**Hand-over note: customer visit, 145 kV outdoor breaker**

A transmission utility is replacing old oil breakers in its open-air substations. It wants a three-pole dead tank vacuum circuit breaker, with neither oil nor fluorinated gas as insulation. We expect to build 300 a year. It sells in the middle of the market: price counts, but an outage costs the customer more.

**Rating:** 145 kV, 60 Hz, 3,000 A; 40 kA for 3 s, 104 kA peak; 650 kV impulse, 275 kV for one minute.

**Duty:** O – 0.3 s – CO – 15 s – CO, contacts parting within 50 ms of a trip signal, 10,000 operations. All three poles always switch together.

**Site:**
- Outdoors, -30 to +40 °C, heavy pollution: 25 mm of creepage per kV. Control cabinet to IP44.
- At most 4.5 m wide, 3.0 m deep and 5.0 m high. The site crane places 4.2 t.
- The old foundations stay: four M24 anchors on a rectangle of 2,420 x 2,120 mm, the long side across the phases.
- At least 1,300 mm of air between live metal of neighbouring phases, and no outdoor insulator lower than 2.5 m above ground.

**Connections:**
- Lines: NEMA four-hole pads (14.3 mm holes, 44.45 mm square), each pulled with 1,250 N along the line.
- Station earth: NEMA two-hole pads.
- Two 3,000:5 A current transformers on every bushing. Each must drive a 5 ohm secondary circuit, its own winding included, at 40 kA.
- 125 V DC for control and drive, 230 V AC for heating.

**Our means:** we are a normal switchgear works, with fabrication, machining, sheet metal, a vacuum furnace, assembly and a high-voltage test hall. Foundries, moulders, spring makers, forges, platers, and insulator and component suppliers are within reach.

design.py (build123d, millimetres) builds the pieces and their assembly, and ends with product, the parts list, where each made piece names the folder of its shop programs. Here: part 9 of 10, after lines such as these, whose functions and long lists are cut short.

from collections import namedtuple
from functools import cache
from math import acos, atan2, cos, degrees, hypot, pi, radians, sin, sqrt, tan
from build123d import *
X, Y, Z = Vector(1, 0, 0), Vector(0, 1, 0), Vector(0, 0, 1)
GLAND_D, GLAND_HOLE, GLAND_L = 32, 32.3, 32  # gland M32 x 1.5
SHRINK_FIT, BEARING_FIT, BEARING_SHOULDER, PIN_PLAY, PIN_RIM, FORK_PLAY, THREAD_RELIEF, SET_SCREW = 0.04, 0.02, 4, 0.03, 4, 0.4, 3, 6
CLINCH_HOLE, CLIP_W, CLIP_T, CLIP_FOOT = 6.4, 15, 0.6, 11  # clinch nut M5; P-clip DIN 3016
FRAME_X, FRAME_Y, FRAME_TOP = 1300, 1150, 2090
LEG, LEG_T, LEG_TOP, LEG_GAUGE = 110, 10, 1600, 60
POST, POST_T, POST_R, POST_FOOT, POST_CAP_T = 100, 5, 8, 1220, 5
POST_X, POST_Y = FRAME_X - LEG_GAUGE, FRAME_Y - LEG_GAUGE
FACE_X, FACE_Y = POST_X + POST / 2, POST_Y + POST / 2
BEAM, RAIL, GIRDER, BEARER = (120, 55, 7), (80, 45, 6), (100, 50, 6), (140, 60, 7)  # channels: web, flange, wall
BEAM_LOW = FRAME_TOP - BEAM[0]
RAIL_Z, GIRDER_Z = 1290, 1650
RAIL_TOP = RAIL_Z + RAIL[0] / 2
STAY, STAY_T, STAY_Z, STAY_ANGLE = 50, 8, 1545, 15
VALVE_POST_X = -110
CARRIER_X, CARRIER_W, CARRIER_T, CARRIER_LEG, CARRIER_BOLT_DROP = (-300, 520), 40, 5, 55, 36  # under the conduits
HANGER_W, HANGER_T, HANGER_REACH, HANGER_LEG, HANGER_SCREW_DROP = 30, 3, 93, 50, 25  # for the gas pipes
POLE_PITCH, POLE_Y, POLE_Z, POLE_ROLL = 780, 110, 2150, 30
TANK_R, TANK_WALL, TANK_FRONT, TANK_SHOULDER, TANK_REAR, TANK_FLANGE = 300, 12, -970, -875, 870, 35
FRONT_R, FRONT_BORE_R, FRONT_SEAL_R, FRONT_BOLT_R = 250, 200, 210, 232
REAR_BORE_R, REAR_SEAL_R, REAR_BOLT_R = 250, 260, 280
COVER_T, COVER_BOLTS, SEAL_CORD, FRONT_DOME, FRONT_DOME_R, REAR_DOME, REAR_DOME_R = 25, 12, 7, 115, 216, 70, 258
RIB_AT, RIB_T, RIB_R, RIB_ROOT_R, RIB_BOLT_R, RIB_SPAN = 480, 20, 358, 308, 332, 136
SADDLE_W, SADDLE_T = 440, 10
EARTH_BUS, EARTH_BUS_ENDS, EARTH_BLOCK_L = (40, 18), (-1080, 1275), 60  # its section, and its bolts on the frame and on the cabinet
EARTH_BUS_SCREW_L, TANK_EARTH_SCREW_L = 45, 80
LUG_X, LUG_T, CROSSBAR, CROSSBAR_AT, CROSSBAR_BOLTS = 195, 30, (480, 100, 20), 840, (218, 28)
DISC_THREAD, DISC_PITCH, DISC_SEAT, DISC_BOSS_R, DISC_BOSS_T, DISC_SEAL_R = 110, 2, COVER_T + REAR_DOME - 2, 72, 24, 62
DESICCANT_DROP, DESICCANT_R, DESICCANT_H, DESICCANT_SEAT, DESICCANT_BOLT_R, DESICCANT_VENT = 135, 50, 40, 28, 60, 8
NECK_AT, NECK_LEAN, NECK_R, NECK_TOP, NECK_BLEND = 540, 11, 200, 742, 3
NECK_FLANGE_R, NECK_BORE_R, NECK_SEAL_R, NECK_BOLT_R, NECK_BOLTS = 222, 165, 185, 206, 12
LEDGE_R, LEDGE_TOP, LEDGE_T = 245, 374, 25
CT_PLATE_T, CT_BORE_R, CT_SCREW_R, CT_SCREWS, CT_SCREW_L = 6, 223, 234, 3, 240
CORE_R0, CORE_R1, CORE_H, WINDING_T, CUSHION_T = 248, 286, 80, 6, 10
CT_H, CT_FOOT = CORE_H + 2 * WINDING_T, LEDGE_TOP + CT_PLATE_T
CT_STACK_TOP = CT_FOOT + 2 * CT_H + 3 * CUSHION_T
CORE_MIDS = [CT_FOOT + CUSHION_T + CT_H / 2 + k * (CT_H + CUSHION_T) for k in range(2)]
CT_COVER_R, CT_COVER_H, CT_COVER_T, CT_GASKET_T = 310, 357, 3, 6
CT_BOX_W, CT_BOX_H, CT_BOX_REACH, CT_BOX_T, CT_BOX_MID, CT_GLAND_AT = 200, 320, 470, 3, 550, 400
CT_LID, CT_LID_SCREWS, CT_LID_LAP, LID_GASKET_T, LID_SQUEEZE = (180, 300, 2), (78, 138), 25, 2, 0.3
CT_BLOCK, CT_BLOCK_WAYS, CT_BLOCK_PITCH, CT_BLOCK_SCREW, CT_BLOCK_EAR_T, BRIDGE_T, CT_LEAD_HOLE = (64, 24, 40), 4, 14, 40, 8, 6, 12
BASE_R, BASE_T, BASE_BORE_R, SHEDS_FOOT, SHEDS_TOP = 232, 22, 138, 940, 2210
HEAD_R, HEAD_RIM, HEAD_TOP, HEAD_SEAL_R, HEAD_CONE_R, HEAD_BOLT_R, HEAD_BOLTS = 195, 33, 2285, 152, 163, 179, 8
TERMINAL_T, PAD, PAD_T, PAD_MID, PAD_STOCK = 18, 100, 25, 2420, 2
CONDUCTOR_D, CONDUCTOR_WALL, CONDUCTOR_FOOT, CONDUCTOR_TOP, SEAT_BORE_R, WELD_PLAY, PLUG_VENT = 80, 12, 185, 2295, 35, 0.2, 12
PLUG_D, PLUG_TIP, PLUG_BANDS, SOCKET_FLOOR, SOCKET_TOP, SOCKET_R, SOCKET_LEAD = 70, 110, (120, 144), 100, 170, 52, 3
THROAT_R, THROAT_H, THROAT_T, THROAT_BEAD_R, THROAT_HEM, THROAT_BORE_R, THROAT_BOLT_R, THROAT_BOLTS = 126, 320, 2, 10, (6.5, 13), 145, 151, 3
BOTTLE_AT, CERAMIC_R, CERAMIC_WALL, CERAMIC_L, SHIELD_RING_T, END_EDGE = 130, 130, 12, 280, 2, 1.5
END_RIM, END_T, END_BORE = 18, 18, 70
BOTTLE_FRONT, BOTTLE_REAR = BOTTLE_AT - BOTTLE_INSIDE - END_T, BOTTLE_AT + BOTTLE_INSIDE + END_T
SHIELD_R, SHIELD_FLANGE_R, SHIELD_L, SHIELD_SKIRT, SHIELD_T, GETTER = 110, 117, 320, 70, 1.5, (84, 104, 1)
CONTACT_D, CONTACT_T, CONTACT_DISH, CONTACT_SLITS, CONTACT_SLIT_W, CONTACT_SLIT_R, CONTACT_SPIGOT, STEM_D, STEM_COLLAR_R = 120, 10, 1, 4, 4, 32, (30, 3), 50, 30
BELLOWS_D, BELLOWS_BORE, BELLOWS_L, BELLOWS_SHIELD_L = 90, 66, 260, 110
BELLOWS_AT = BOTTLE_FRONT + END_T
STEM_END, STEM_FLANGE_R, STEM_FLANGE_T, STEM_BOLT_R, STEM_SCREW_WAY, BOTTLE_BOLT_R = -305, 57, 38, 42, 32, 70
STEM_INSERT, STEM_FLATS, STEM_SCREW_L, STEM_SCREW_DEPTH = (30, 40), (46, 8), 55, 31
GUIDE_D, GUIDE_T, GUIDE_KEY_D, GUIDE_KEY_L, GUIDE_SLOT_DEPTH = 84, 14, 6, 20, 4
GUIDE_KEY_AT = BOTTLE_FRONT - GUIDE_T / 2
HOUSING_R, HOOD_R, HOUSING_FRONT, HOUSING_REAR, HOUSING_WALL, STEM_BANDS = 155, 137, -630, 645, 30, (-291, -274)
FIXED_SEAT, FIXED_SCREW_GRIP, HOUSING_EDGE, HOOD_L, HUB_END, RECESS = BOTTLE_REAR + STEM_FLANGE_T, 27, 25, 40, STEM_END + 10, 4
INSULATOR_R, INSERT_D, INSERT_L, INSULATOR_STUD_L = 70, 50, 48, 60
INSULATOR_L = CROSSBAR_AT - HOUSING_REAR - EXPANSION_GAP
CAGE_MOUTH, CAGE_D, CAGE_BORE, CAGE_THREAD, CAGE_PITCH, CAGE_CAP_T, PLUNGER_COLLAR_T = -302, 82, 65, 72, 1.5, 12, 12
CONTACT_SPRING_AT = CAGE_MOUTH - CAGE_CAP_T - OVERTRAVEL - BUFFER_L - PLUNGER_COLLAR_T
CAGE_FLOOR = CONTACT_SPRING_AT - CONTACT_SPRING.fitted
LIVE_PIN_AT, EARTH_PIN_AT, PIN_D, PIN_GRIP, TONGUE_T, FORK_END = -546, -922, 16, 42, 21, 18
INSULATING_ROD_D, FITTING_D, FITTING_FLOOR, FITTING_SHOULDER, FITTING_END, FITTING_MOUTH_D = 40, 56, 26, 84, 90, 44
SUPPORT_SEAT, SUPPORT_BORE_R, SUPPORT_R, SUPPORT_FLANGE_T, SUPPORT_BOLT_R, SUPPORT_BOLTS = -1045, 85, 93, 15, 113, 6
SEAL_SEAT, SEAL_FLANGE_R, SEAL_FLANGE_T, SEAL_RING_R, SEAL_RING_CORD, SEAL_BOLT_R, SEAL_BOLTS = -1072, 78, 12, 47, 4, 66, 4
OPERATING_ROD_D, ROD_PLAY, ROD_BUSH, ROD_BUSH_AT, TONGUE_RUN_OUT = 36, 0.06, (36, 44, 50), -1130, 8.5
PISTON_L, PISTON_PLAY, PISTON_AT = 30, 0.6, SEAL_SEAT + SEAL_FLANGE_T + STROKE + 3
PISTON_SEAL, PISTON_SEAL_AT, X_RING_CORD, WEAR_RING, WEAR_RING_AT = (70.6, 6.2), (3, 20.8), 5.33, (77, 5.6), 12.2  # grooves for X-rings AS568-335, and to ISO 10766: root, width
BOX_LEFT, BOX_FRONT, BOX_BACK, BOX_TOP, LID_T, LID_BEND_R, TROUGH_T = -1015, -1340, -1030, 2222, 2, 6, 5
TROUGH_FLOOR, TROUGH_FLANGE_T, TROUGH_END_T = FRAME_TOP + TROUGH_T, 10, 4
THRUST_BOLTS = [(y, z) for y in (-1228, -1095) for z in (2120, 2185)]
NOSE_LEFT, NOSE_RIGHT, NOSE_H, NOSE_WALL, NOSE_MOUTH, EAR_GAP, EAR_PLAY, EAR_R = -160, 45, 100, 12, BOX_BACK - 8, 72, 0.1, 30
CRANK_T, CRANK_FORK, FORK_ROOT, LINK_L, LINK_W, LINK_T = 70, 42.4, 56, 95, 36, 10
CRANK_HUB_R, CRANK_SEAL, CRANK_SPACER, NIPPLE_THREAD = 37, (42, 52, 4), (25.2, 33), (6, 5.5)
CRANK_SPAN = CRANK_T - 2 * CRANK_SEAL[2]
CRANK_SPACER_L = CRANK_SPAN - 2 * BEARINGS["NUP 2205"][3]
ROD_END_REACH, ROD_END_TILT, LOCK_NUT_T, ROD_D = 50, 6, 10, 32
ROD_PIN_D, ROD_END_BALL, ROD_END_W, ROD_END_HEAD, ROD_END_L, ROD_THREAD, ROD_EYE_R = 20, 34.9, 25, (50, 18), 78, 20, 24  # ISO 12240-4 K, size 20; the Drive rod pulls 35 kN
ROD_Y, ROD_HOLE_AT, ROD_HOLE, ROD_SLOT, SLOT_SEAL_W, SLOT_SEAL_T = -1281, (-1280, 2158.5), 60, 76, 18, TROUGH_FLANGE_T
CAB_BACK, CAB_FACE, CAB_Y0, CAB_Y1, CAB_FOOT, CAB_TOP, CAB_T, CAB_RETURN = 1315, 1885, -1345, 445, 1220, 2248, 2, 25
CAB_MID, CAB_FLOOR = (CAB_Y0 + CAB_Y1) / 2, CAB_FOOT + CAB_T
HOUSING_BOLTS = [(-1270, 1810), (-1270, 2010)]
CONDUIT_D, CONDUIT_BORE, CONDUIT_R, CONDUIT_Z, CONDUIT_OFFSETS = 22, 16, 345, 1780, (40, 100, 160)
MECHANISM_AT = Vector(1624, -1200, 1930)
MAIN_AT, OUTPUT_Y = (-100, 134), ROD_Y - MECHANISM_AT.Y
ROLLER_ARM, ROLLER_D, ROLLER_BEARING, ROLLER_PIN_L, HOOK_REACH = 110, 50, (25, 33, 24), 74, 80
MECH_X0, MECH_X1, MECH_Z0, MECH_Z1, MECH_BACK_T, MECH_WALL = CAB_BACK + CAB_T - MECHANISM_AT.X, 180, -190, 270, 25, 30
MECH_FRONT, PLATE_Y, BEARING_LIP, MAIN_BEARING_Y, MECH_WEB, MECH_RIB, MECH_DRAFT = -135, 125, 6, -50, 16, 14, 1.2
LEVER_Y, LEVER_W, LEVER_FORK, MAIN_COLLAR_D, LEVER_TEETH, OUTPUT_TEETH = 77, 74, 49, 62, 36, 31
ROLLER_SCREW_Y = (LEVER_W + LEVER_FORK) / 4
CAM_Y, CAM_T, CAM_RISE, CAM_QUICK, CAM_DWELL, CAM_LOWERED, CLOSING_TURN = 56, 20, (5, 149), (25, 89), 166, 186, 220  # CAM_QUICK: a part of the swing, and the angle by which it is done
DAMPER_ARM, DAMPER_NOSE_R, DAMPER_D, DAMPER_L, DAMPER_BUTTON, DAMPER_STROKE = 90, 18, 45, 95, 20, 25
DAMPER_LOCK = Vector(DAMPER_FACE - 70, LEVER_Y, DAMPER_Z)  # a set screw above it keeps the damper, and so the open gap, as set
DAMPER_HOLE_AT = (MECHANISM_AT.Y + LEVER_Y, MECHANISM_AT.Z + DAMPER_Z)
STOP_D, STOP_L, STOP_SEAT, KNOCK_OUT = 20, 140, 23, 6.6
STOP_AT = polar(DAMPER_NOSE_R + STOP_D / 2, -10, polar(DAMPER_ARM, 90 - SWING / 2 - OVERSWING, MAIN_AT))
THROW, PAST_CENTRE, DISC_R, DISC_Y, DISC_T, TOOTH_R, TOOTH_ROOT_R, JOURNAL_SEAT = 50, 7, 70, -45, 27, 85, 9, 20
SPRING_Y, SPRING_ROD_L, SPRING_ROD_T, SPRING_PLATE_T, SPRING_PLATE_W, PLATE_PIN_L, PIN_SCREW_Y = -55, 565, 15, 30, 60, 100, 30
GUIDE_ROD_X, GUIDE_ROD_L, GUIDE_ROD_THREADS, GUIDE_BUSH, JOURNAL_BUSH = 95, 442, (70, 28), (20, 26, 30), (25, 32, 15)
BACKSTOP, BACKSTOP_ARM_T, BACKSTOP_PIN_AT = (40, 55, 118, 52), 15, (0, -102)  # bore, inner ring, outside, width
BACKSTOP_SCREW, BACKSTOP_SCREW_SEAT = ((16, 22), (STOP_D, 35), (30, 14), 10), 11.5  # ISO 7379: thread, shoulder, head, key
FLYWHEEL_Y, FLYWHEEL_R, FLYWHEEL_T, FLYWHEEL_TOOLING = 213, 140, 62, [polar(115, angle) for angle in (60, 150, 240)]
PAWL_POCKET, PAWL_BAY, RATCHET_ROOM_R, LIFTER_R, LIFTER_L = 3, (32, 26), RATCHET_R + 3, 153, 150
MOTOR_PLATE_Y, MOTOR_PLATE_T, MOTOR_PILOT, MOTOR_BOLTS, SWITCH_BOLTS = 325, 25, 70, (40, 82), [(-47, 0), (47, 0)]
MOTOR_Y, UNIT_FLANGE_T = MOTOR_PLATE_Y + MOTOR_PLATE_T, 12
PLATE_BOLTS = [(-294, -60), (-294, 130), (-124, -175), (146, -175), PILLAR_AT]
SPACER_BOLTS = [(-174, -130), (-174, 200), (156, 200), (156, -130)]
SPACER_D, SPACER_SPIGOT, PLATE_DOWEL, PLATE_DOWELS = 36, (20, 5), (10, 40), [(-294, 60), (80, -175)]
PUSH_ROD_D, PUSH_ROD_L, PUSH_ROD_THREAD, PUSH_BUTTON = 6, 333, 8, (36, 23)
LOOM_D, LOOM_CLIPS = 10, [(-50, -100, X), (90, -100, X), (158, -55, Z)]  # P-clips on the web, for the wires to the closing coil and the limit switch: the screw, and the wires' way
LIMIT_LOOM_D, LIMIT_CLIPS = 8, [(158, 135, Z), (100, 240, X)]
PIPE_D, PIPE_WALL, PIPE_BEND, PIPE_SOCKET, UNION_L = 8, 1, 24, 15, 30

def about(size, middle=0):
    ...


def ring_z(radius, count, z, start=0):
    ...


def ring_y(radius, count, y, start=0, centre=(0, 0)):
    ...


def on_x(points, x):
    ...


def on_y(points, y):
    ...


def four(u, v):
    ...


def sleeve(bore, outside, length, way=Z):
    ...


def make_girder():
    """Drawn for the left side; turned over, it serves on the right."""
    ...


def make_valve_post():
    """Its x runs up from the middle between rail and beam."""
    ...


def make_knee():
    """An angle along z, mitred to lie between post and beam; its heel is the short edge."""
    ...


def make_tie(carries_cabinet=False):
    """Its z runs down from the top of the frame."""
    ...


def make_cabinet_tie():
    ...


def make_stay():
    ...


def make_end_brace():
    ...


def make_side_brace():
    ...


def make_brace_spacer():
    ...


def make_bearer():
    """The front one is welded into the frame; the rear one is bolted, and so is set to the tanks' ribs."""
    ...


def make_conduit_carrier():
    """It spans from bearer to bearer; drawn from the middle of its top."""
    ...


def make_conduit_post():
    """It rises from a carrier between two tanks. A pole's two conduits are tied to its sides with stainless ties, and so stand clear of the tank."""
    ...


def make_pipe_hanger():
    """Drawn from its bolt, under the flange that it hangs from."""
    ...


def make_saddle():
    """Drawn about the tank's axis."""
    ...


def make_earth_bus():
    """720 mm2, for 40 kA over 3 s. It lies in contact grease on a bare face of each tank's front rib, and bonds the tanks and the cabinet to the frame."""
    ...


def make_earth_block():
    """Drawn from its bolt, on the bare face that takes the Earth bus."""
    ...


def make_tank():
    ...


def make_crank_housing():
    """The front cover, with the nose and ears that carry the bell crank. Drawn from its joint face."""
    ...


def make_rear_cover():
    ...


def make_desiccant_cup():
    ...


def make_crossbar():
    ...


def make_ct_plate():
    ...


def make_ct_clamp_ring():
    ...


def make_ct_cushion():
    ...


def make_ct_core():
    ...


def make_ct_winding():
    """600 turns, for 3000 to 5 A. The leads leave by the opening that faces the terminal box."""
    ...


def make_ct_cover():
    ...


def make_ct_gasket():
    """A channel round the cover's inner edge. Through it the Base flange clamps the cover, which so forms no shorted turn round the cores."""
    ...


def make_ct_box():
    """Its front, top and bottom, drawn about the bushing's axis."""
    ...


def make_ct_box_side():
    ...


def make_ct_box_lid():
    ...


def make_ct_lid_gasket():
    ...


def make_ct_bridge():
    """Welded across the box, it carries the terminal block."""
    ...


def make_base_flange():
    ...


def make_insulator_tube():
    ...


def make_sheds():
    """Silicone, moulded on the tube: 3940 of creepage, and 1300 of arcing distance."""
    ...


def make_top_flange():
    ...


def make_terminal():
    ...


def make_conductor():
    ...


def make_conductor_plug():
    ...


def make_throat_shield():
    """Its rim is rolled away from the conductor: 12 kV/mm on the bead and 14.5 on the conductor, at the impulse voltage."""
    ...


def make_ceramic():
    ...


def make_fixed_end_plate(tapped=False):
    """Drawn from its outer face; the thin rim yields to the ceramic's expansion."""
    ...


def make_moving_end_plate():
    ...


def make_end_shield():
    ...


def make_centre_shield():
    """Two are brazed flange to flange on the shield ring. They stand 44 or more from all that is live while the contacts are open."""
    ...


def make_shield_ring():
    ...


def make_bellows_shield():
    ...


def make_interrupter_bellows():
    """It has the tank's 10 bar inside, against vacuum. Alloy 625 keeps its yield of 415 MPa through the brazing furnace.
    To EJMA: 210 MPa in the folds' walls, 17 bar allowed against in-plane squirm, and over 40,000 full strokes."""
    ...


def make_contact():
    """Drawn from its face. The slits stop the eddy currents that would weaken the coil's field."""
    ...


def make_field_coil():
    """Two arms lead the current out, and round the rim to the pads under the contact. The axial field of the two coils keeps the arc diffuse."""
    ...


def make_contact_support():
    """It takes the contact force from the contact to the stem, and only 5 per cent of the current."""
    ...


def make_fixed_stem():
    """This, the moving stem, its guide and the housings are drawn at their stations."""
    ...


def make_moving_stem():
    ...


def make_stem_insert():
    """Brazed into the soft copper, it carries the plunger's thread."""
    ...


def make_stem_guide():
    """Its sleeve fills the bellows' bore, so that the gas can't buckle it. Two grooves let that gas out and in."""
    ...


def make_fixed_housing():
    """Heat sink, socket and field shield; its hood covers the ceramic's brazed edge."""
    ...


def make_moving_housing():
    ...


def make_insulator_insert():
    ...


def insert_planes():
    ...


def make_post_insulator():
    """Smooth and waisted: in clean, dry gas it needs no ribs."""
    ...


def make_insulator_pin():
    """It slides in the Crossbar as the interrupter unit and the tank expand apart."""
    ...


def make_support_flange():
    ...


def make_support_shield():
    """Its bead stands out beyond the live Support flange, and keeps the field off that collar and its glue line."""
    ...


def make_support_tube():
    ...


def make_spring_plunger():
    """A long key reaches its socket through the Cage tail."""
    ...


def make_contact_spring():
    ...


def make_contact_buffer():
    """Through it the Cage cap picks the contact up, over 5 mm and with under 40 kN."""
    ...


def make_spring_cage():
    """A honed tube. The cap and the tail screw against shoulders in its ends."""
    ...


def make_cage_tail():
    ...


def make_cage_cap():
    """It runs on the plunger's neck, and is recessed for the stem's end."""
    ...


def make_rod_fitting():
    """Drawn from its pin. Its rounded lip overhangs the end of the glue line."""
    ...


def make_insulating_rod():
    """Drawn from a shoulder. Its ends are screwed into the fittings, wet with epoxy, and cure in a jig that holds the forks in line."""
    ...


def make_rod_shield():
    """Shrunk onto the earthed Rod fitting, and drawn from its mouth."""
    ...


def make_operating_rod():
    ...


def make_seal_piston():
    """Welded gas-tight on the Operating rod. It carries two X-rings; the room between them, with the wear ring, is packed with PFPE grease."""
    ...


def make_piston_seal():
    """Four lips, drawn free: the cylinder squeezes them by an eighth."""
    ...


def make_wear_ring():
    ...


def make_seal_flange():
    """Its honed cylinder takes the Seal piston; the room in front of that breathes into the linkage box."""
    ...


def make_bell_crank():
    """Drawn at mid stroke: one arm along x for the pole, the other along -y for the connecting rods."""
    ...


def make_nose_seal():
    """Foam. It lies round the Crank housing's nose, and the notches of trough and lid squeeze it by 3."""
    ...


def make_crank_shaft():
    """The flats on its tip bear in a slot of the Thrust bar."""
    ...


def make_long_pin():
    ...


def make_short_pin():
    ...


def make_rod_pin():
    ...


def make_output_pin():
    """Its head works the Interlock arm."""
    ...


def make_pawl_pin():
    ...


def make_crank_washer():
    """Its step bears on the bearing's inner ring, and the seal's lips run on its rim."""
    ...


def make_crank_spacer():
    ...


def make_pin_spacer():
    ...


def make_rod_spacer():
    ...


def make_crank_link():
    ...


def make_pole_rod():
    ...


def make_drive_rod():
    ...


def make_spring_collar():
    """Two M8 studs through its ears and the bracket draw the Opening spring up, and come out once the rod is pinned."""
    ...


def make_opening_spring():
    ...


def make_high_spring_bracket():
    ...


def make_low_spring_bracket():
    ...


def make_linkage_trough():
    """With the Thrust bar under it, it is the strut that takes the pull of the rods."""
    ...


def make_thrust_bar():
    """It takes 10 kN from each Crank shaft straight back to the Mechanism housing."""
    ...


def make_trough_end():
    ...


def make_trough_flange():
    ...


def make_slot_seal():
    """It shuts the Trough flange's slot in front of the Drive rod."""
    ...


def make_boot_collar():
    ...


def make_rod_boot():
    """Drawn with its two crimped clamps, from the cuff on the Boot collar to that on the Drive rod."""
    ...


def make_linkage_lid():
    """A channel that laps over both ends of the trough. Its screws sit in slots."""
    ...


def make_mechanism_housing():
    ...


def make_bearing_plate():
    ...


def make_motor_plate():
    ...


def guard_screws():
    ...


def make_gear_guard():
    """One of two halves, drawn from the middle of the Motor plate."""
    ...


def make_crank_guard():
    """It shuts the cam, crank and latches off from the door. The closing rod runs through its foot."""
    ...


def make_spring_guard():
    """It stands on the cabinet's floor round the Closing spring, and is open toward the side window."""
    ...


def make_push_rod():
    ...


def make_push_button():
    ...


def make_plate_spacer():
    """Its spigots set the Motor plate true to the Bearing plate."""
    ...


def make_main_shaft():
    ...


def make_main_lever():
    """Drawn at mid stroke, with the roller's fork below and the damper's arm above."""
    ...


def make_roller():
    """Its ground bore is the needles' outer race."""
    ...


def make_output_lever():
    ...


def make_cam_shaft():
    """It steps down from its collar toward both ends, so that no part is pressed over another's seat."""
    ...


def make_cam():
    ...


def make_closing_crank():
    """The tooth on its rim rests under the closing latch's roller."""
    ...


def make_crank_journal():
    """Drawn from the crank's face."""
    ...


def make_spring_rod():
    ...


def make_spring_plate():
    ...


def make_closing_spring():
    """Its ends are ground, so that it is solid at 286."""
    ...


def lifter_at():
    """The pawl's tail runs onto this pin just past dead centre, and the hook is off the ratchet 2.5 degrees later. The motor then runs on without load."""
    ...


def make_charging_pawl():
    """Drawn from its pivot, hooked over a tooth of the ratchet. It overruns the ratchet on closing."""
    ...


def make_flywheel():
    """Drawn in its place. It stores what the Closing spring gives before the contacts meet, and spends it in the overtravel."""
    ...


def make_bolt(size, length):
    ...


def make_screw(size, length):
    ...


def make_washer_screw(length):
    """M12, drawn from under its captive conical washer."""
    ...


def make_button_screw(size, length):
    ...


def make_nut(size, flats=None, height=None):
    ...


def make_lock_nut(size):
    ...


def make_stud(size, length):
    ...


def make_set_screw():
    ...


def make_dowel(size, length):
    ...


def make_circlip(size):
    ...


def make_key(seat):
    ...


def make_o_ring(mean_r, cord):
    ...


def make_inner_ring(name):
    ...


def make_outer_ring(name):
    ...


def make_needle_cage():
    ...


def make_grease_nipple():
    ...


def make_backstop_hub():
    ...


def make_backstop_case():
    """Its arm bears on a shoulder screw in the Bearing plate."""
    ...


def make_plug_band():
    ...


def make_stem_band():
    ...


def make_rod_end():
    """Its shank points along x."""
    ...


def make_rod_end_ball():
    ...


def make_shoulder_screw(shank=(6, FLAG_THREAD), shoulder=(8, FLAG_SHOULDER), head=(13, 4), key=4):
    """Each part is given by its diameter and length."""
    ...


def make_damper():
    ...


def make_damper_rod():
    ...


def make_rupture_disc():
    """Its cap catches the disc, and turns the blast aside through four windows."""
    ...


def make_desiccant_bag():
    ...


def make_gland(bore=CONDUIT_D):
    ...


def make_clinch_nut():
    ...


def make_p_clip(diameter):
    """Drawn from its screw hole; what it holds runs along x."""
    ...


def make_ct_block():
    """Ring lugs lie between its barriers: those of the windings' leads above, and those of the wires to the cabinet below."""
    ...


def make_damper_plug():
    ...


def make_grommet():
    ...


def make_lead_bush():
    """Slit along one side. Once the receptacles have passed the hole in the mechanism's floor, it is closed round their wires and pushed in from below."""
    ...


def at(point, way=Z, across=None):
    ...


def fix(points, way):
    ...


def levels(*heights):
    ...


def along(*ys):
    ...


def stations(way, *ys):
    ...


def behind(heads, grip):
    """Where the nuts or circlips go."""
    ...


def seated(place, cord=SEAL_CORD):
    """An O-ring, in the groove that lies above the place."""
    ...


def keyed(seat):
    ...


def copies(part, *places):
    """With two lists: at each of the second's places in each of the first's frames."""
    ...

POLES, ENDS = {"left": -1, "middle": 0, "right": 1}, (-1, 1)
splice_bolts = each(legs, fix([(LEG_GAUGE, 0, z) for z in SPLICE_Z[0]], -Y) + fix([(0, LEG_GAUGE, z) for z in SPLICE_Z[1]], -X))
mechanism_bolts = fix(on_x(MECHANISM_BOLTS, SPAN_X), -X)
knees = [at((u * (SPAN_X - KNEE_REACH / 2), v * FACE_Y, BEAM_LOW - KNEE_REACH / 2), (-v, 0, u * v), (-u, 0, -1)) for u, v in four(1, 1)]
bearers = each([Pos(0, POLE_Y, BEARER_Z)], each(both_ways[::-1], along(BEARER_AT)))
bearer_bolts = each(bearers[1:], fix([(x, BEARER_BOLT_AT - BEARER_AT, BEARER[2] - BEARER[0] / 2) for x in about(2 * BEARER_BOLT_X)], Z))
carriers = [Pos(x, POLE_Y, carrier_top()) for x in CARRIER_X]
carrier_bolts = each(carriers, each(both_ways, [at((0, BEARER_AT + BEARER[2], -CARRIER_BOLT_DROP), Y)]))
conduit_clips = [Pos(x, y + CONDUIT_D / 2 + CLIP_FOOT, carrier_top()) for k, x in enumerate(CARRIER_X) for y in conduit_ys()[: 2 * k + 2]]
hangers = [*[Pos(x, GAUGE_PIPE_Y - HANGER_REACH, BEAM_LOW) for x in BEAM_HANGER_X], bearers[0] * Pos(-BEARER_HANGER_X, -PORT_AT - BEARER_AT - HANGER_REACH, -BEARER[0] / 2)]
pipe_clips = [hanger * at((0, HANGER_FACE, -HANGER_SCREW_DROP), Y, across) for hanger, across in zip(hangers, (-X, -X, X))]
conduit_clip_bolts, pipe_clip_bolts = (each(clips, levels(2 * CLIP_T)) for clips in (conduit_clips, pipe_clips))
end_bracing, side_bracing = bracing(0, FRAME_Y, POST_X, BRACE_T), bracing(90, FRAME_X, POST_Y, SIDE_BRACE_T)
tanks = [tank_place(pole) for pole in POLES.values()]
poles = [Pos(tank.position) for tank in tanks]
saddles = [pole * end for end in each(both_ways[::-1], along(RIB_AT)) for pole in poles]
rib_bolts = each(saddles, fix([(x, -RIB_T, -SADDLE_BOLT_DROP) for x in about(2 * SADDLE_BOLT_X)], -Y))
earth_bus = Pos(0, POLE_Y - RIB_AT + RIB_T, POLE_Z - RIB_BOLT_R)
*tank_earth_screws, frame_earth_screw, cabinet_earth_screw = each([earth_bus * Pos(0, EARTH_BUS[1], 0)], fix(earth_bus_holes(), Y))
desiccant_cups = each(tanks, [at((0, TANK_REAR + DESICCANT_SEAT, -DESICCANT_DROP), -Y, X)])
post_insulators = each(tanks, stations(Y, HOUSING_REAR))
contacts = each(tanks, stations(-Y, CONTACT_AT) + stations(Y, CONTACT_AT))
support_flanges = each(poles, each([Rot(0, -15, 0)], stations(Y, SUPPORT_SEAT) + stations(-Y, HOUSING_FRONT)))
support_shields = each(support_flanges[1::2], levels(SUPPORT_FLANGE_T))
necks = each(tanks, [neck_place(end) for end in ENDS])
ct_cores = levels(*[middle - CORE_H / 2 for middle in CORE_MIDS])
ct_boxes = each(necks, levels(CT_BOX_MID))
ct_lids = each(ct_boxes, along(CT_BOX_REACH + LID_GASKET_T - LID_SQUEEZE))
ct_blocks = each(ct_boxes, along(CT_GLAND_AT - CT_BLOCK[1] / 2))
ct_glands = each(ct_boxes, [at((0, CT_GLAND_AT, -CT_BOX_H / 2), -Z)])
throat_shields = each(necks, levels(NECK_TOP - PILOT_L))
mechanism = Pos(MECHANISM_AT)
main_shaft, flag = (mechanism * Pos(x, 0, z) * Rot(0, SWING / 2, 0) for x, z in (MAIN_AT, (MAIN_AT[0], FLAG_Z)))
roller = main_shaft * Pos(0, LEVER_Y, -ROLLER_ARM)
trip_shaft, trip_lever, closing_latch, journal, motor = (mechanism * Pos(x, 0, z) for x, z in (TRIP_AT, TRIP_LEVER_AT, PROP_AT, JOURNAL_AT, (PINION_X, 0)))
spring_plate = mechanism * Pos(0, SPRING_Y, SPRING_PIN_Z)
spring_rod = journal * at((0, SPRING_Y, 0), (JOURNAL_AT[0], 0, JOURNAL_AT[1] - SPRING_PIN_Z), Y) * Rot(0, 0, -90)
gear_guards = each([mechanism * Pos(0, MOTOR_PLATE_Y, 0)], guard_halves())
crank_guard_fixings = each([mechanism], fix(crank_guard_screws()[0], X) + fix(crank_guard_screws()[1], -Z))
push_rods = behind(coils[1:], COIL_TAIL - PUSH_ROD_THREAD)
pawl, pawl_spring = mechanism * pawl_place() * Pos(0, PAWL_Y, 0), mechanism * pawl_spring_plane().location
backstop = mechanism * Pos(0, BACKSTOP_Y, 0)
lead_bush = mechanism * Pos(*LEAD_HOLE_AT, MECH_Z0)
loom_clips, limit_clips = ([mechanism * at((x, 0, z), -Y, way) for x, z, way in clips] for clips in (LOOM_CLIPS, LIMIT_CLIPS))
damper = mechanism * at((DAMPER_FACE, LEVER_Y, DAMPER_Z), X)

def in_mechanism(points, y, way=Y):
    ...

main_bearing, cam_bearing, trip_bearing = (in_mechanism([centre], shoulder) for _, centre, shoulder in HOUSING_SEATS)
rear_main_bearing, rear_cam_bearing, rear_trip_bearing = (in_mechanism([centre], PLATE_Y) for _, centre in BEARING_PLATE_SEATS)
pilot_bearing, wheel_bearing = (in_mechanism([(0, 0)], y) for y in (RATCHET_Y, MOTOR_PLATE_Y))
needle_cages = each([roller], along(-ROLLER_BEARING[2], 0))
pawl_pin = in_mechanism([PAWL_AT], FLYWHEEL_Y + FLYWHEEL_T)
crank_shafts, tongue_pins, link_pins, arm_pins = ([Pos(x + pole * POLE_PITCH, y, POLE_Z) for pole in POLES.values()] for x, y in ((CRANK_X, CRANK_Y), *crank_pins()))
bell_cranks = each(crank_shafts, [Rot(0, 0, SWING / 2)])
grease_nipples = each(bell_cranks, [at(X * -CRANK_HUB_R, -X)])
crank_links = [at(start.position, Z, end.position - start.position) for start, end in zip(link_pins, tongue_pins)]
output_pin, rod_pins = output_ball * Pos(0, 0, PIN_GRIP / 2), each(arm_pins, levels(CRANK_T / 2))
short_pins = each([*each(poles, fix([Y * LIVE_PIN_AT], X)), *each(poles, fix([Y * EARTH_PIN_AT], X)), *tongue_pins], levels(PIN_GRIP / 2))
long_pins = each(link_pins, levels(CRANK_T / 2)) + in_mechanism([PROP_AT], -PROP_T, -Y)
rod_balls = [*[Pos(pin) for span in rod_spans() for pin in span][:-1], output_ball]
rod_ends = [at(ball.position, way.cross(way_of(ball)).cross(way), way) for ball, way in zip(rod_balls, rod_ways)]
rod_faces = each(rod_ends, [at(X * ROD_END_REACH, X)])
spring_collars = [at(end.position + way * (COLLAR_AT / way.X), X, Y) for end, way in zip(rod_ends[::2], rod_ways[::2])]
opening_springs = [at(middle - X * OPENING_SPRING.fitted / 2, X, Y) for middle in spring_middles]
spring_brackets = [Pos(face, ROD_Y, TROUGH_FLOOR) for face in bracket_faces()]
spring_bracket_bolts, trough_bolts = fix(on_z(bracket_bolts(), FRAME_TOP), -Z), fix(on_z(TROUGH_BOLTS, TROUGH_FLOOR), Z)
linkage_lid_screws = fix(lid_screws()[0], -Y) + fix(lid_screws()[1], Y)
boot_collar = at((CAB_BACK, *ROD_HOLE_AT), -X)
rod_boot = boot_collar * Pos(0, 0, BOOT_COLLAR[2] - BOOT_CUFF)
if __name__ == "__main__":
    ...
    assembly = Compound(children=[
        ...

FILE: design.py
        at((-FACE_X, 0, FRAME_TOP), -Z, Y) * make_tie(),  # Tie-1
        at((FACE_X, 0, FRAME_TOP), -Z, -Y) * make_cabinet_tie(),  # Cabinet tie-1
        *copies(make_girder(), [at((side * POST_X, 0, GIRDER_Z), Z * -side, -Y) for side in ENDS]),  # Girder
        *copies(make_knee(), knees),  # Knee
        *copies(make_stay(), [at((-POST_X - STAY_T, 0, STAY_Z), Z, way) for way in (Y, -Y)], [Rot(0, -STAY_ANGLE, 0)]),  # Stay
        at((VALVE_POST_X, -FACE_Y, (BEAM_LOW + RAIL_TOP) / 2), -X, Z) * make_valve_post(),  # Valve post-1
        *copies(make_end_brace(), end_bracing.braces),  # End brace
        *copies(make_side_brace(), side_bracing.braces),  # Side brace
        *copies(make_brace_spacer(), end_bracing.spacers + side_bracing.spacers),  # Brace spacer
        *copies(make_bearer(), bearers),  # Bearer
        *copies(make_saddle(), saddles),  # Saddle
        earth_bus * make_earth_bus(),  # Earth bus-1
        *copies(make_earth_block(), [earth_bus * Pos(x, 0, 0) for x in EARTH_BUS_ENDS]),  # Earth block
        *copies(make_washer_screw(EARTH_BUS_SCREW_L), [frame_earth_screw, cabinet_earth_screw]),  # Earth bus screw
        *copies(make_washer_screw(TANK_EARTH_SCREW_L), tank_earth_screws),  # Tank earth screw
        *copies(make_nut(12), behind(tank_earth_screws, EARTH_BUS[1] + RIB_T + SADDLE_T + BEARER[2])),  # Tank earth nut
        *copies(make_conduit_carrier(), carriers),  # Conduit carrier
        *copies(make_conduit_post(), carriers, [Rot(90, 0, 0)]),  # Conduit post
        *copies(make_pipe_hanger(), hangers),  # Pipe hanger
        *copies(make_p_clip(CONDUIT_D), conduit_clips),  # Conduit clip
        *copies(make_p_clip(PIPE_D), pipe_clips),  # Pipe clip
        *copies(make_bolt(16, 130), splice_bolts),  # Splice bolt
        *copies(make_nut(16), behind(splice_bolts, LEG_T + POST)),  # Splice nut
        *copies(make_bolt(16, 40), end_bracing.bolts + side_bracing.bolts),  # Brace bolt
        *copies(make_nut(16), end_bracing.nuts + side_bracing.nuts),  # Brace nut
        *copies(make_bolt(16, 50), end_bracing.cross_bolts + side_bracing.cross_bolts),  # Cross bolt
        *copies(make_nut(16), end_bracing.cross_nuts + side_bracing.cross_nuts),  # Cross nut
        *copies(make_bolt(12, 30), bearer_bolts),  # Bearer bolt
        *copies(make_nut(12), behind(bearer_bolts, BEARER[2] + GIRDER[2])),  # Bearer nut
        *copies(make_bolt(16, 50), rib_bolts),  # Rib bolt
        *copies(make_nut(16), behind(rib_bolts, RIB_T + SADDLE_T)),  # Rib nut
        *copies(make_bolt(8, 25), carrier_bolts),  # Carrier bolt
        *copies(make_nut(8), behind(carrier_bolts, BEARER[2] + CARRIER_T)),  # Carrier nut
        *copies(make_bolt(6, 16), conduit_clip_bolts),  # Conduit clip bolt
        *copies(make_nut(6), behind(conduit_clips, CARRIER_T)),  # Conduit clip nut
        *copies(make_bolt(6, 16), pipe_clip_bolts),  # Pipe clip bolt
        *copies(make_nut(6), behind(pipe_clips, HANGER_T)),  # Pipe clip nut

        *copies(make_tank(), tanks),  # Tank
        *copies(make_crank_housing(), poles, along(TANK_FRONT)),  # Crank housing
        *copies(make_o_ring(FRONT_SEAL_R, SEAL_CORD), poles, seated(at(Y * TANK_FRONT, -Y))),  # Front O-ring
        *copies(make_screw(12, 45), poles, fix(ring_y(FRONT_BOLT_R, COVER_BOLTS, TANK_FRONT - COVER_T, 15), -Y)),  # Front screw
        *copies(make_rear_cover(), tanks, along(TANK_REAR)),  # Rear cover
        *copies(make_o_ring(REAR_SEAL_R, SEAL_CORD), tanks, seated(at(Y * TANK_REAR, Y))),  # Rear O-ring
        *copies(make_bolt(16, 50), tanks, fix(ring_y(REAR_BOLT_R, COVER_BOLTS, TANK_REAR + COVER_T, 15), Y)),  # Cover bolt
        *copies(make_rupture_disc(), tanks, stations(Y, TANK_REAR + DISC_SEAT)),  # Rupture disc
        *copies(make_o_ring(DISC_SEAL_R, SEAL_RING_CORD), tanks, seated(at(Y * (TANK_REAR + DISC_SEAT), -Y), SEAL_RING_CORD)),  # Disc O-ring
        *copies(make_desiccant_cup(), desiccant_cups),  # Desiccant cup
        *copies(make_desiccant_bag(), desiccant_cups),  # Desiccant bag
        *copies(make_screw(5, 12), desiccant_cups, fix(ring_z(DESICCANT_BOLT_R, 2, SHIELD_T), Z)),  # Cup screw
        *copies(make_crossbar(), tanks, along(CROSSBAR_AT)),  # Crossbar
        *copies(make_screw(12, 45), tanks, fix(on_y(four(*CROSSBAR_BOLTS), CROSSBAR_AT + CROSSBAR[2]), Y)),  # Crossbar screw

        *copies(make_ct_plate(), necks, levels(LEDGE_TOP)),  # CT plate
        *copies(make_ct_cushion(), necks, levels(*[CT_FOOT + k * (CT_H + CUSHION_T) for k in range(3)])),  # CT cushion
        *copies(make_ct_core(), necks, ct_cores),  # CT core
        *copies(make_ct_winding(), necks, ct_cores),  # CT winding
        *copies(make_ct_clamp_ring(), necks, levels(CT_STACK_TOP)),  # CT clamp ring
        *copies(make_screw(8, CT_SCREW_L), necks, fix(ring_z(CT_SCREW_R, CT_SCREWS, CT_STACK_TOP + CT_PLATE_T, 90), Z)),  # CT screw
        *copies(make_ct_cover(), necks, levels(CT_FOOT)),  # CT cover
        *copies(make_ct_gasket(), necks, levels(CT_FOOT + CT_COVER_H)),  # CT gasket
        *copies(make_grommet(), necks, fix([(0, CT_COVER_R, z) for z in CORE_MIDS], Y)),  # CT grommet
        *copies(make_ct_box(), ct_boxes),  # CT box
        *copies(make_ct_box_side(), ct_boxes, [Pos(x, 0, 0) for x in about(CT_BOX_W - CT_BOX_T)]),  # CT box side
        *copies(make_clinch_nut(), ct_boxes, fix(on_y(four(*CT_LID_SCREWS), CT_BOX_REACH - CT_BOX_T), -Y)),  # Clinch nut
        *copies(make_ct_lid_gasket(), ct_boxes, along(CT_BOX_REACH)),  # CT lid gasket
        *copies(make_ct_box_lid(), ct_lids),  # CT box lid
        *copies(make_button_screw(5, 10), ct_lids, fix(on_y(four(*CT_LID_SCREWS), CT_LID[2]), Y)),  # CT lid screw
        *copies(make_ct_bridge(), ct_blocks),  # CT bridge
        *copies(make_ct_block(), ct_blocks),  # CT block
        *copies(make_screw(5, 16), ct_blocks, fix([(x, CT_BLOCK_EAR_T, 0) for x in about(2 * CT_BLOCK_SCREW)], Y)),  # Block screw
        *copies(make_gland(), ct_glands),  # CT gland
        *copies(make_lock_nut(GLAND_D), behind(ct_glands, CT_BOX_T)),  # CT gland nut

        *copies(make_base_flange(), necks, levels(NECK_TOP)),  # Base flange
        *copies(make_o_ring(NECK_SEAL_R, SEAL_CORD), necks, seated(Pos(0, 0, NECK_TOP))),  # Neck O-ring
        *copies(make_screw(12, 45), necks, fix(ring_z(NECK_BOLT_R, NECK_BOLTS, NECK_TOP + BASE_T, 15), Z)),  # Neck screw
        *copies(make_insulator_tube(), necks, levels(NECK_TOP + BASE_T)),  # Insulator tube
        *copies(make_sheds(), necks, levels(SHEDS_FOOT)),  # Sheds
        *copies(make_top_flange(), necks, levels(SHEDS_TOP)),  # Top flange
        *copies(make_terminal(), necks, levels(HEAD_TOP)),  # Terminal
        *copies(make_o_ring(HEAD_SEAL_R, SEAL_CORD), necks, seated(Pos(0, 0, HEAD_TOP))),  # Head O-ring
        *copies(make_bolt(10, 35), necks, fix(ring_z(HEAD_BOLT_R, HEAD_BOLTS, HEAD_TOP + TERMINAL_T, 22.5), Z)),  # Terminal bolt
        *copies(make_conductor(), necks, levels(CONDUCTOR_FOOT)),  # Conductor
        *copies(make_conductor_plug(), necks, levels(PLUG_TIP)),  # Conductor plug
        *copies(make_plug_band(), necks, levels(*PLUG_BANDS)),  # Plug band

        *copies(make_throat_shield(), throat_shields),  # Throat shield
        *copies(make_screw(5, 12), throat_shields, fix(ring_z(THROAT_BOLT_R, THROAT_BOLTS, -THROAT_T), -Z)),  # Throat screw

        *copies(make_ceramic(), tanks, along(BOTTLE_AT - SHIELD_RING_T / 2 - CERAMIC_L, BOTTLE_AT + SHIELD_RING_T / 2)),  # Ceramic
        *copies(make_shield_ring(), tanks, stations(Y, BOTTLE_AT - SHIELD_RING_T / 2)),  # Shield ring
        *copies(make_centre_shield(), tanks, stations(-Y, BOTTLE_AT) + stations(Y, BOTTLE_AT)),  # Centre shield
        *copies(make_moving_end_plate(), tanks, along(BOTTLE_FRONT)),  # Moving end plate
        *copies(make_fixed_end_plate(), tanks, [at(Y * BOTTLE_REAR, Z, -X)]),  # Fixed end plate
        *copies(make_end_shield(), tanks, stations(Y, BELLOWS_AT) + stations(-Y, BOTTLE_REAR - END_T)),  # End shield
        *copies(sleeve(*GETTER), tanks, stations(-Y, BOTTLE_REAR - END_T)),  # Getter
        *copies(make_interrupter_bellows(), tanks, stations(Y, BELLOWS_AT)),  # Interrupter bellows
        *copies(make_bellows_shield(), tanks, stations(-Y, BELLOWS_AT + BELLOWS_L + SHIELD_T)),  # Bellows shield
        *copies(make_moving_stem(), tanks),  # Moving stem
        *copies(make_stem_insert(), tanks, stations(Y, STEM_END)),  # Stem insert
        *copies(make_contact(), contacts),  # Contact
        *copies(make_contact_support(), contacts, levels(CONTACT_T)),  # Contact support
        *copies(make_field_coil(), contacts, levels(CONTACT_T)),  # Field coil
        *copies(make_fixed_stem(), tanks),  # Fixed stem
        *copies(make_stem_guide(), tanks),  # Stem guide
        *copies(make_dowel(GUIDE_KEY_D, GUIDE_KEY_L), tanks, [Pos(0, GUIDE_KEY_AT, STEM_D / 2 - GUIDE_SLOT_DEPTH + 0.5)]),  # Guide key
        *copies(make_fixed_housing(), tanks),  # Fixed housing
        *copies(make_washer_screw(STEM_SCREW_L), tanks, fix(ring_y(STEM_BOLT_R, 4, FIXED_SEAT + FIXED_SCREW_GRIP, 45), Y)),  # Stem screw
        *copies(make_moving_housing(), tanks),  # Moving housing
        *copies(make_screw(8, 40), tanks, fix(ring_y(BOTTLE_BOLT_R, 4, BOTTLE_FRONT - HOUSING_WALL, 45), -Y)),  # Bottle screw
        *copies(make_stem_band(), tanks, stations(Y, *STEM_BANDS)),  # Stem band
        *copies(make_post_insulator(), post_insulators),  # Post insulator
        *copies(make_insulator_insert(), post_insulators, [plane.location for plane in insert_planes()]),  # Insulator insert
        *copies(make_stud(20, INSULATOR_STUD_L), post_insulators, levels(INSULATOR_STUD_L / 2)),  # Insulator stud
        *copies(make_insulator_pin(), tanks, along(HOUSING_REAR + INSULATOR_L)),  # Insulator pin
        *copies(make_support_tube(), poles),  # Support tube
        *copies(make_support_flange(), support_flanges),  # Support flange
        *copies(make_screw(10, 30), support_flanges[::2], fix(ring_z(SUPPORT_BOLT_R, SUPPORT_BOLTS, SUPPORT_FLANGE_T), Z)),  # Support screw
        *copies(make_support_shield(), support_shields),  # Support shield
        *copies(make_screw(10, 35), support_shields, fix(ring_z(SUPPORT_BOLT_R, SUPPORT_BOLTS, THROAT_T), Z)),  # Shield screw

        *copies(make_spring_plunger(), poles),  # Spring plunger
        *copies(make_contact_buffer(), poles, along(CONTACT_SPRING_AT + PLUNGER_COLLAR_T)),  # Contact buffer
        *copies(make_contact_spring(), poles, stations(Y, CAGE_FLOOR)),  # Contact spring
        *copies(make_spring_cage(), poles),  # Spring cage
        *copies(make_cage_cap(), poles),  # Cage cap
        *copies(make_cage_tail(), poles),  # Cage tail
        *copies(make_rod_fitting(), poles, [at(Y * EARTH_PIN_AT, Z, X), at(Y * LIVE_PIN_AT, Z, -X)]),  # Rod fitting
        *copies(make_insulating_rod(), poles, stations(Y, EARTH_PIN_AT + FITTING_SHOULDER)),  # Insulating rod
        *copies(make_rod_shield(), poles, along(EARTH_PIN_AT + FITTING_END)),  # Rod shield
        *copies(make_operating_rod(), poles),  # Operating rod
        *copies(make_seal_piston(), poles, along(PISTON_AT)),  # Seal piston
        *copies(make_piston_seal(), poles, along(*[PISTON_AT + start for start in PISTON_SEAL_AT])),  # Piston seal
        *copies(make_wear_ring(), poles, along(PISTON_AT + WEAR_RING_AT)),  # Wear ring
        *copies(make_seal_flange(), poles, along(SEAL_SEAT)),  # Seal flange
        *copies(make_o_ring(SEAL_RING_R, SEAL_RING_CORD), poles, seated(at(Y * SEAL_SEAT, Y), SEAL_RING_CORD)),  # Seal O-ring
        *copies(make_screw(8, 25), poles, fix(ring_y(SEAL_BOLT_R, SEAL_BOLTS, SEAL_SEAT + SEAL_FLANGE_T, 45), Y)),  # Seal screw
        *copies(sleeve(*ROD_BUSH), poles, stations(Y, ROD_BUSH_AT)),  # Rod bush

        *copies(make_bell_crank(), bell_cranks),  # Bell crank
        *copies(make_grease_nipple(), grease_nipples),  # Grease nipple
        *copies(make_inner_ring("NUP 2205"), crank_shafts, levels(-CRANK_SPAN / 2, CRANK_SPACER_L / 2)),  # Crank bearing inner
        *copies(make_outer_ring("NUP 2205"), crank_shafts, levels(-CRANK_SPAN / 2, CRANK_SPACER_L / 2)),  # Crank bearing outer
        *copies(make_crank_spacer(), crank_shafts, levels(-CRANK_SPACER_L / 2)),  # Crank spacer
        *copies(make_crank_washer(), crank_shafts, [at(Z * (end * CRANK_SPAN / 2), Z * -end) for end in ENDS]),  # Crank washer
        *copies(sleeve(*CRANK_SEAL), crank_shafts, levels(-CRANK_T / 2, CRANK_SPAN / 2)),  # Crank seal
        *copies(make_crank_shaft(), crank_shafts, levels(NOSE_H / 2)),  # Crank shaft
        *copies(make_circlip(25), behind(crank_shafts, NOSE_H / 2)),  # Crank circlip
        *copies(make_crank_link(), crank_links, levels(*about(TONGUE_T + LINK_T))),  # Crank link
        *copies(make_pin_spacer(), link_pins, levels(-TONGUE_T / 2)),  # Pin spacer
        arm_pins[0] * Pos(0, 0, -ROD_END_W) * make_rod_spacer(),  # Rod spacer-1
        *copies(make_short_pin(), short_pins),  # Short pin
        *copies(make_circlip(PIN_D), behind(short_pins, PIN_GRIP)),  # Short pin circlip
        *copies(make_long_pin(), long_pins),  # Long pin
        *copies(make_circlip(PIN_D), behind(long_pins, CRANK_T)),  # Long pin circlip
        *copies(make_rod_pin(), rod_pins),  # Rod pin
        *copies(make_circlip(ROD_PIN_D), behind(rod_pins, CRANK_T)),  # Rod pin circlip
        output_pin * make_output_pin(),  # Output pin-1
        *copies(make_circlip(ROD_PIN_D), behind([output_pin], PIN_GRIP)),  # Output pin circlip
        *copies(make_pole_rod(), rod_faces[:4:2]),  # Pole rod
        rod_faces[4] * make_drive_rod(),  # Drive rod-1
        *copies(make_rod_end(), rod_ends),  # Rod end
        *copies(make_rod_end_ball(), rod_balls),  # Rod end ball
        *copies(make_nut(ROD_THREAD, height=LOCK_NUT_T), behind(rod_faces, 0)),  # Rod nut
        *copies(make_spring_collar(), spring_collars),  # Spring collar
        *copies(make_opening_spring(), opening_springs),  # Opening spring
        *copies(make_high_spring_bracket(), spring_brackets[::2]),  # High spring bracket
        spring_brackets[1] * make_low_spring_bracket(),  # Low spring bracket-1
        *copies(make_bolt(10, 20), spring_bracket_bolts),  # Bracket bolt
        Location() * make_linkage_trough(),  # Linkage trough-1
        Location() * make_thrust_bar(),  # Thrust bar-1
        Pos(CAB_BACK - TROUGH_FLANGE_T, 0, 0) * make_trough_flange(),  # Trough flange-1
        Pos(BOX_LEFT, 0, 0) * make_trough_end(),  # Trough end-1
        Pos(CAB_BACK - SLOT_SEAL_T, BOX_FRONT + LID_T, ROD_HOLE_AT[1]) * make_slot_seal(),  # Slot seal-1
        boot_collar * make_boot_collar(),  # Boot collar-1
        rod_boot * make_rod_boot(),  # Rod boot-1
        at((CAB_BACK - TROUGH_FLANGE_T, *DAMPER_HOLE_AT), -X) * make_damper_plug(),  # Damper plug-1
        *copies(make_bolt(10, 30), trough_bolts),  # Trough bolt
        *copies(make_nut(10), behind(trough_bolts, TROUGH_T + BEAM[2])),  # Trough nut
        *copies(make_bolt(12, 35), fix(on_x(THRUST_BOLTS, CAB_BACK - TROUGH_FLANGE_T), -X)),  # Thrust bolt
        Location() * make_linkage_lid(),  # Linkage lid-1
        *copies(make_button_screw(5, 10), linkage_lid_screws),  # Lid screw
        *copies(make_nose_seal(), poles, along(NOSE_MOUTH - POLE_Y)),  # Nose seal

        mechanism * make_mechanism_housing(),  # Mechanism housing-1
        *copies(make_bolt(16, 150), mechanism_bolts),  # Mechanism bolt
        *copies(make_bolt(12, 30), fix(on_x(HOUSING_BOLTS, CAB_BACK), -X)),  # Housing bolt
        mechanism * Pos(0, PLATE_Y, 0) * make_bearing_plate(),  # Bearing plate-1
        *copies(make_screw(12, 55), in_mechanism(PLATE_BOLTS, PLATE_Y + MECH_WALL)),  # Plate screw
        *copies(make_dowel(*PLATE_DOWEL), in_mechanism(PLATE_DOWELS, PLATE_Y - PLATE_DOWEL[1] / 2)),  # Plate dowel
        *copies(make_plate_spacer(), in_mechanism(SPACER_BOLTS, PLATE_Y + MECH_WALL)),  # Plate spacer
        mechanism * Pos(0, MOTOR_PLATE_Y, 0) * make_motor_plate(),  # Motor plate-1
        *copies(make_screw(12, 220), in_mechanism(SPACER_BOLTS, MOTOR_Y)),  # Spacer screw
        *copies(make_gear_guard(), gear_guards),  # Gear guard
        *copies(make_button_screw(5, 10), gear_guards, fix(guard_screws(), X)),  # Guard screw
        mechanism * make_crank_guard(),  # Crank guard-1
        *copies(make_button_screw(6, 16), crank_guard_fixings),  # Crank guard screw
        lead_bush * make_lead_bush(),  # Lead bush-1
        *copies(make_p_clip(LOOM_D), loom_clips),  # Loom clip
        *copies(make_p_clip(LIMIT_LOOM_D), limit_clips),  # Limit clip
        *copies(make_bolt(6, 16), loom_clips + limit_clips, levels(2 * CLIP_T)),  # Conduit clip bolt
        Pos(MECHANISM_AT.X, MECHANISM_AT.Y, CAB_FLOOR) * make_spring_guard(),  # Spring guard-1
        *copies(make_push_rod(), push_rods),  # Push rod
        *copies(make_push_button(), push_rods, levels(PUSH_ROD_L - PUSH_ROD_THREAD)),  # Push button
        *copies(make_inner_ring("NUP 210"), main_bearing),  # Main bearing inner
        *copies(make_outer_ring("NUP 210"), main_bearing),  # Main bearing outer
        *copies(make_inner_ring("NU 210"), rear_main_bearing),  # Rear main bearing inner
        *copies(make_outer_ring("NU 210"), rear_main_bearing),  # Rear main bearing outer
        *copies(make_inner_ring("NUP 209"), cam_bearing),  # Cam bearing inner
        *copies(make_outer_ring("NUP 209"), cam_bearing),  # Cam bearing outer
        *copies(make_inner_ring("NU 209"), rear_cam_bearing),  # Rear cam bearing inner
        *copies(make_outer_ring("NU 209"), rear_cam_bearing),  # Rear cam bearing outer
        *copies(make_inner_ring("NUP 206"), trip_bearing),  # Trip bearing inner
        *copies(make_outer_ring("NUP 206"), trip_bearing),  # Trip bearing outer
        *copies(make_inner_ring("NU 206"), rear_trip_bearing),  # Rear trip bearing inner
        *copies(make_outer_ring("NU 206"), rear_trip_bearing),  # Rear trip bearing outer
        *copies(make_inner_ring("NUP 207"), pilot_bearing),  # Pilot bearing inner
        *copies(make_outer_ring("NUP 207"), pilot_bearing),  # Pilot bearing outer
        *copies(make_inner_ring("NUP 208"), wheel_bearing),  # Wheel bearing inner
        *copies(make_outer_ring("NUP 208"), wheel_bearing),  # Wheel bearing outer
        backstop * make_backstop_hub(),  # Backstop hub-1
        backstop * make_backstop_case(),  # Backstop case-1
        *copies(make_shoulder_screw(*BACKSTOP_SCREW), in_mechanism([BACKSTOP_PIN_AT], PLATE_Y + MECH_WALL - BACKSTOP_SCREW_SEAT)),  # Backstop screw
        mechanism * make_flywheel(),  # Flywheel-1
        mechanism * keyed("flywheel") * make_key("flywheel"),  # Flywheel key-1
        pawl * make_charging_pawl(),  # Charging pawl-1
        *copies(make_pawl_pin(), pawl_pin),  # Pawl pin
        *copies(make_circlip(PIN_D), behind(pawl_pin, FLYWHEEL_T)),  # Pawl pin circlip
        *copies(make_dowel(STOP_D, LIFTER_L), in_mechanism([lifter_at()], PLATE_Y)),  # Pawl lifter
        main_shaft * make_main_shaft(),  # Main shaft-1
        main_shaft * Pos(0, LEVER_Y, 0) * make_main_lever(),  # Main lever-1
        main_shaft * Pos(0, OUTPUT_Y, 0) * make_output_lever(),  # Output lever-1
        main_shaft * at(Y * (OUTPUT_Y - PIN_GRIP / 2), -Y) * make_circlip(40),  # Output circlip-1
        roller * Pos(0, -ROLLER_BEARING[2], 0) * make_roller(),  # Roller-1
        *copies(make_needle_cage(), needle_cages),  # Needle cage
        roller * at(Y * -ROLLER_PIN_L / 2, Y) * make_dowel(ROLLER_BEARING[0], ROLLER_PIN_L),  # Roller pin-1
        roller * at((0, ROLLER_SCREW_Y, -ROLLER_BEARING[0] / 2 - SET_SCREW), -Z) * make_set_screw(),  # Set screw-1
        *copies(make_dowel(STOP_D, STOP_L), in_mechanism([STOP_AT], MECH_WALL - STOP_SEAT)),  # Closing stop
        damper * make_damper(),  # Damper-1
        damper * make_damper_rod(),  # Damper rod-1
        mechanism * Pos(DAMPER_LOCK + Z * (DAMPER_D / 2 + SET_SCREW)) * make_set_screw(),  # Set screw-3
        mechanism * make_cam_shaft(),  # Cam shaft-1
        mechanism * Pos(0, CAM_Y, 0) * make_cam(),  # Cam-1
        mechanism * keyed("cam") * make_key("cam"),  # Cam key-1
        mechanism * Pos(0, DISC_Y, 0) * make_closing_crank(),  # Closing crank-1
        mechanism * keyed("crank") * make_key("crank"),  # Crank key-1
        journal * Pos(0, DISC_Y, 0) * make_crank_journal(),  # Crank journal-1
        spring_rod * make_spring_rod(),  # Spring rod-1
        spring_rod * at(Y * -SPRING_ROD_T / 2, Y) * sleeve(*JOURNAL_BUSH),  # Journal bush-1
        spring_rod * at(Y * -(SPRING_ROD_T + FORK_PLAY) / 2, -Y) * make_circlip(25),  # Journal circlip-1
        spring_plate * make_spring_plate(),  # Spring plate-1
        spring_plate * at(Y * -PLATE_PIN_L / 2, Y) * make_dowel(PIN_D, PLATE_PIN_L),  # Plate pin-1
        spring_plate * at((0, PIN_SCREW_Y, -PIN_D / 2 - SET_SCREW), -Z) * make_set_screw(),  # Set screw-2
        spring_plate * Pos(0, 0, SPRING_PLATE_T / 2) * make_closing_spring(),  # Closing spring-1
        *copies(sleeve(*GUIDE_BUSH), [spring_plate * Pos(x, 0, -SPRING_PLATE_T / 2) for x in about(2 * GUIDE_ROD_X)]),  # Guide bush
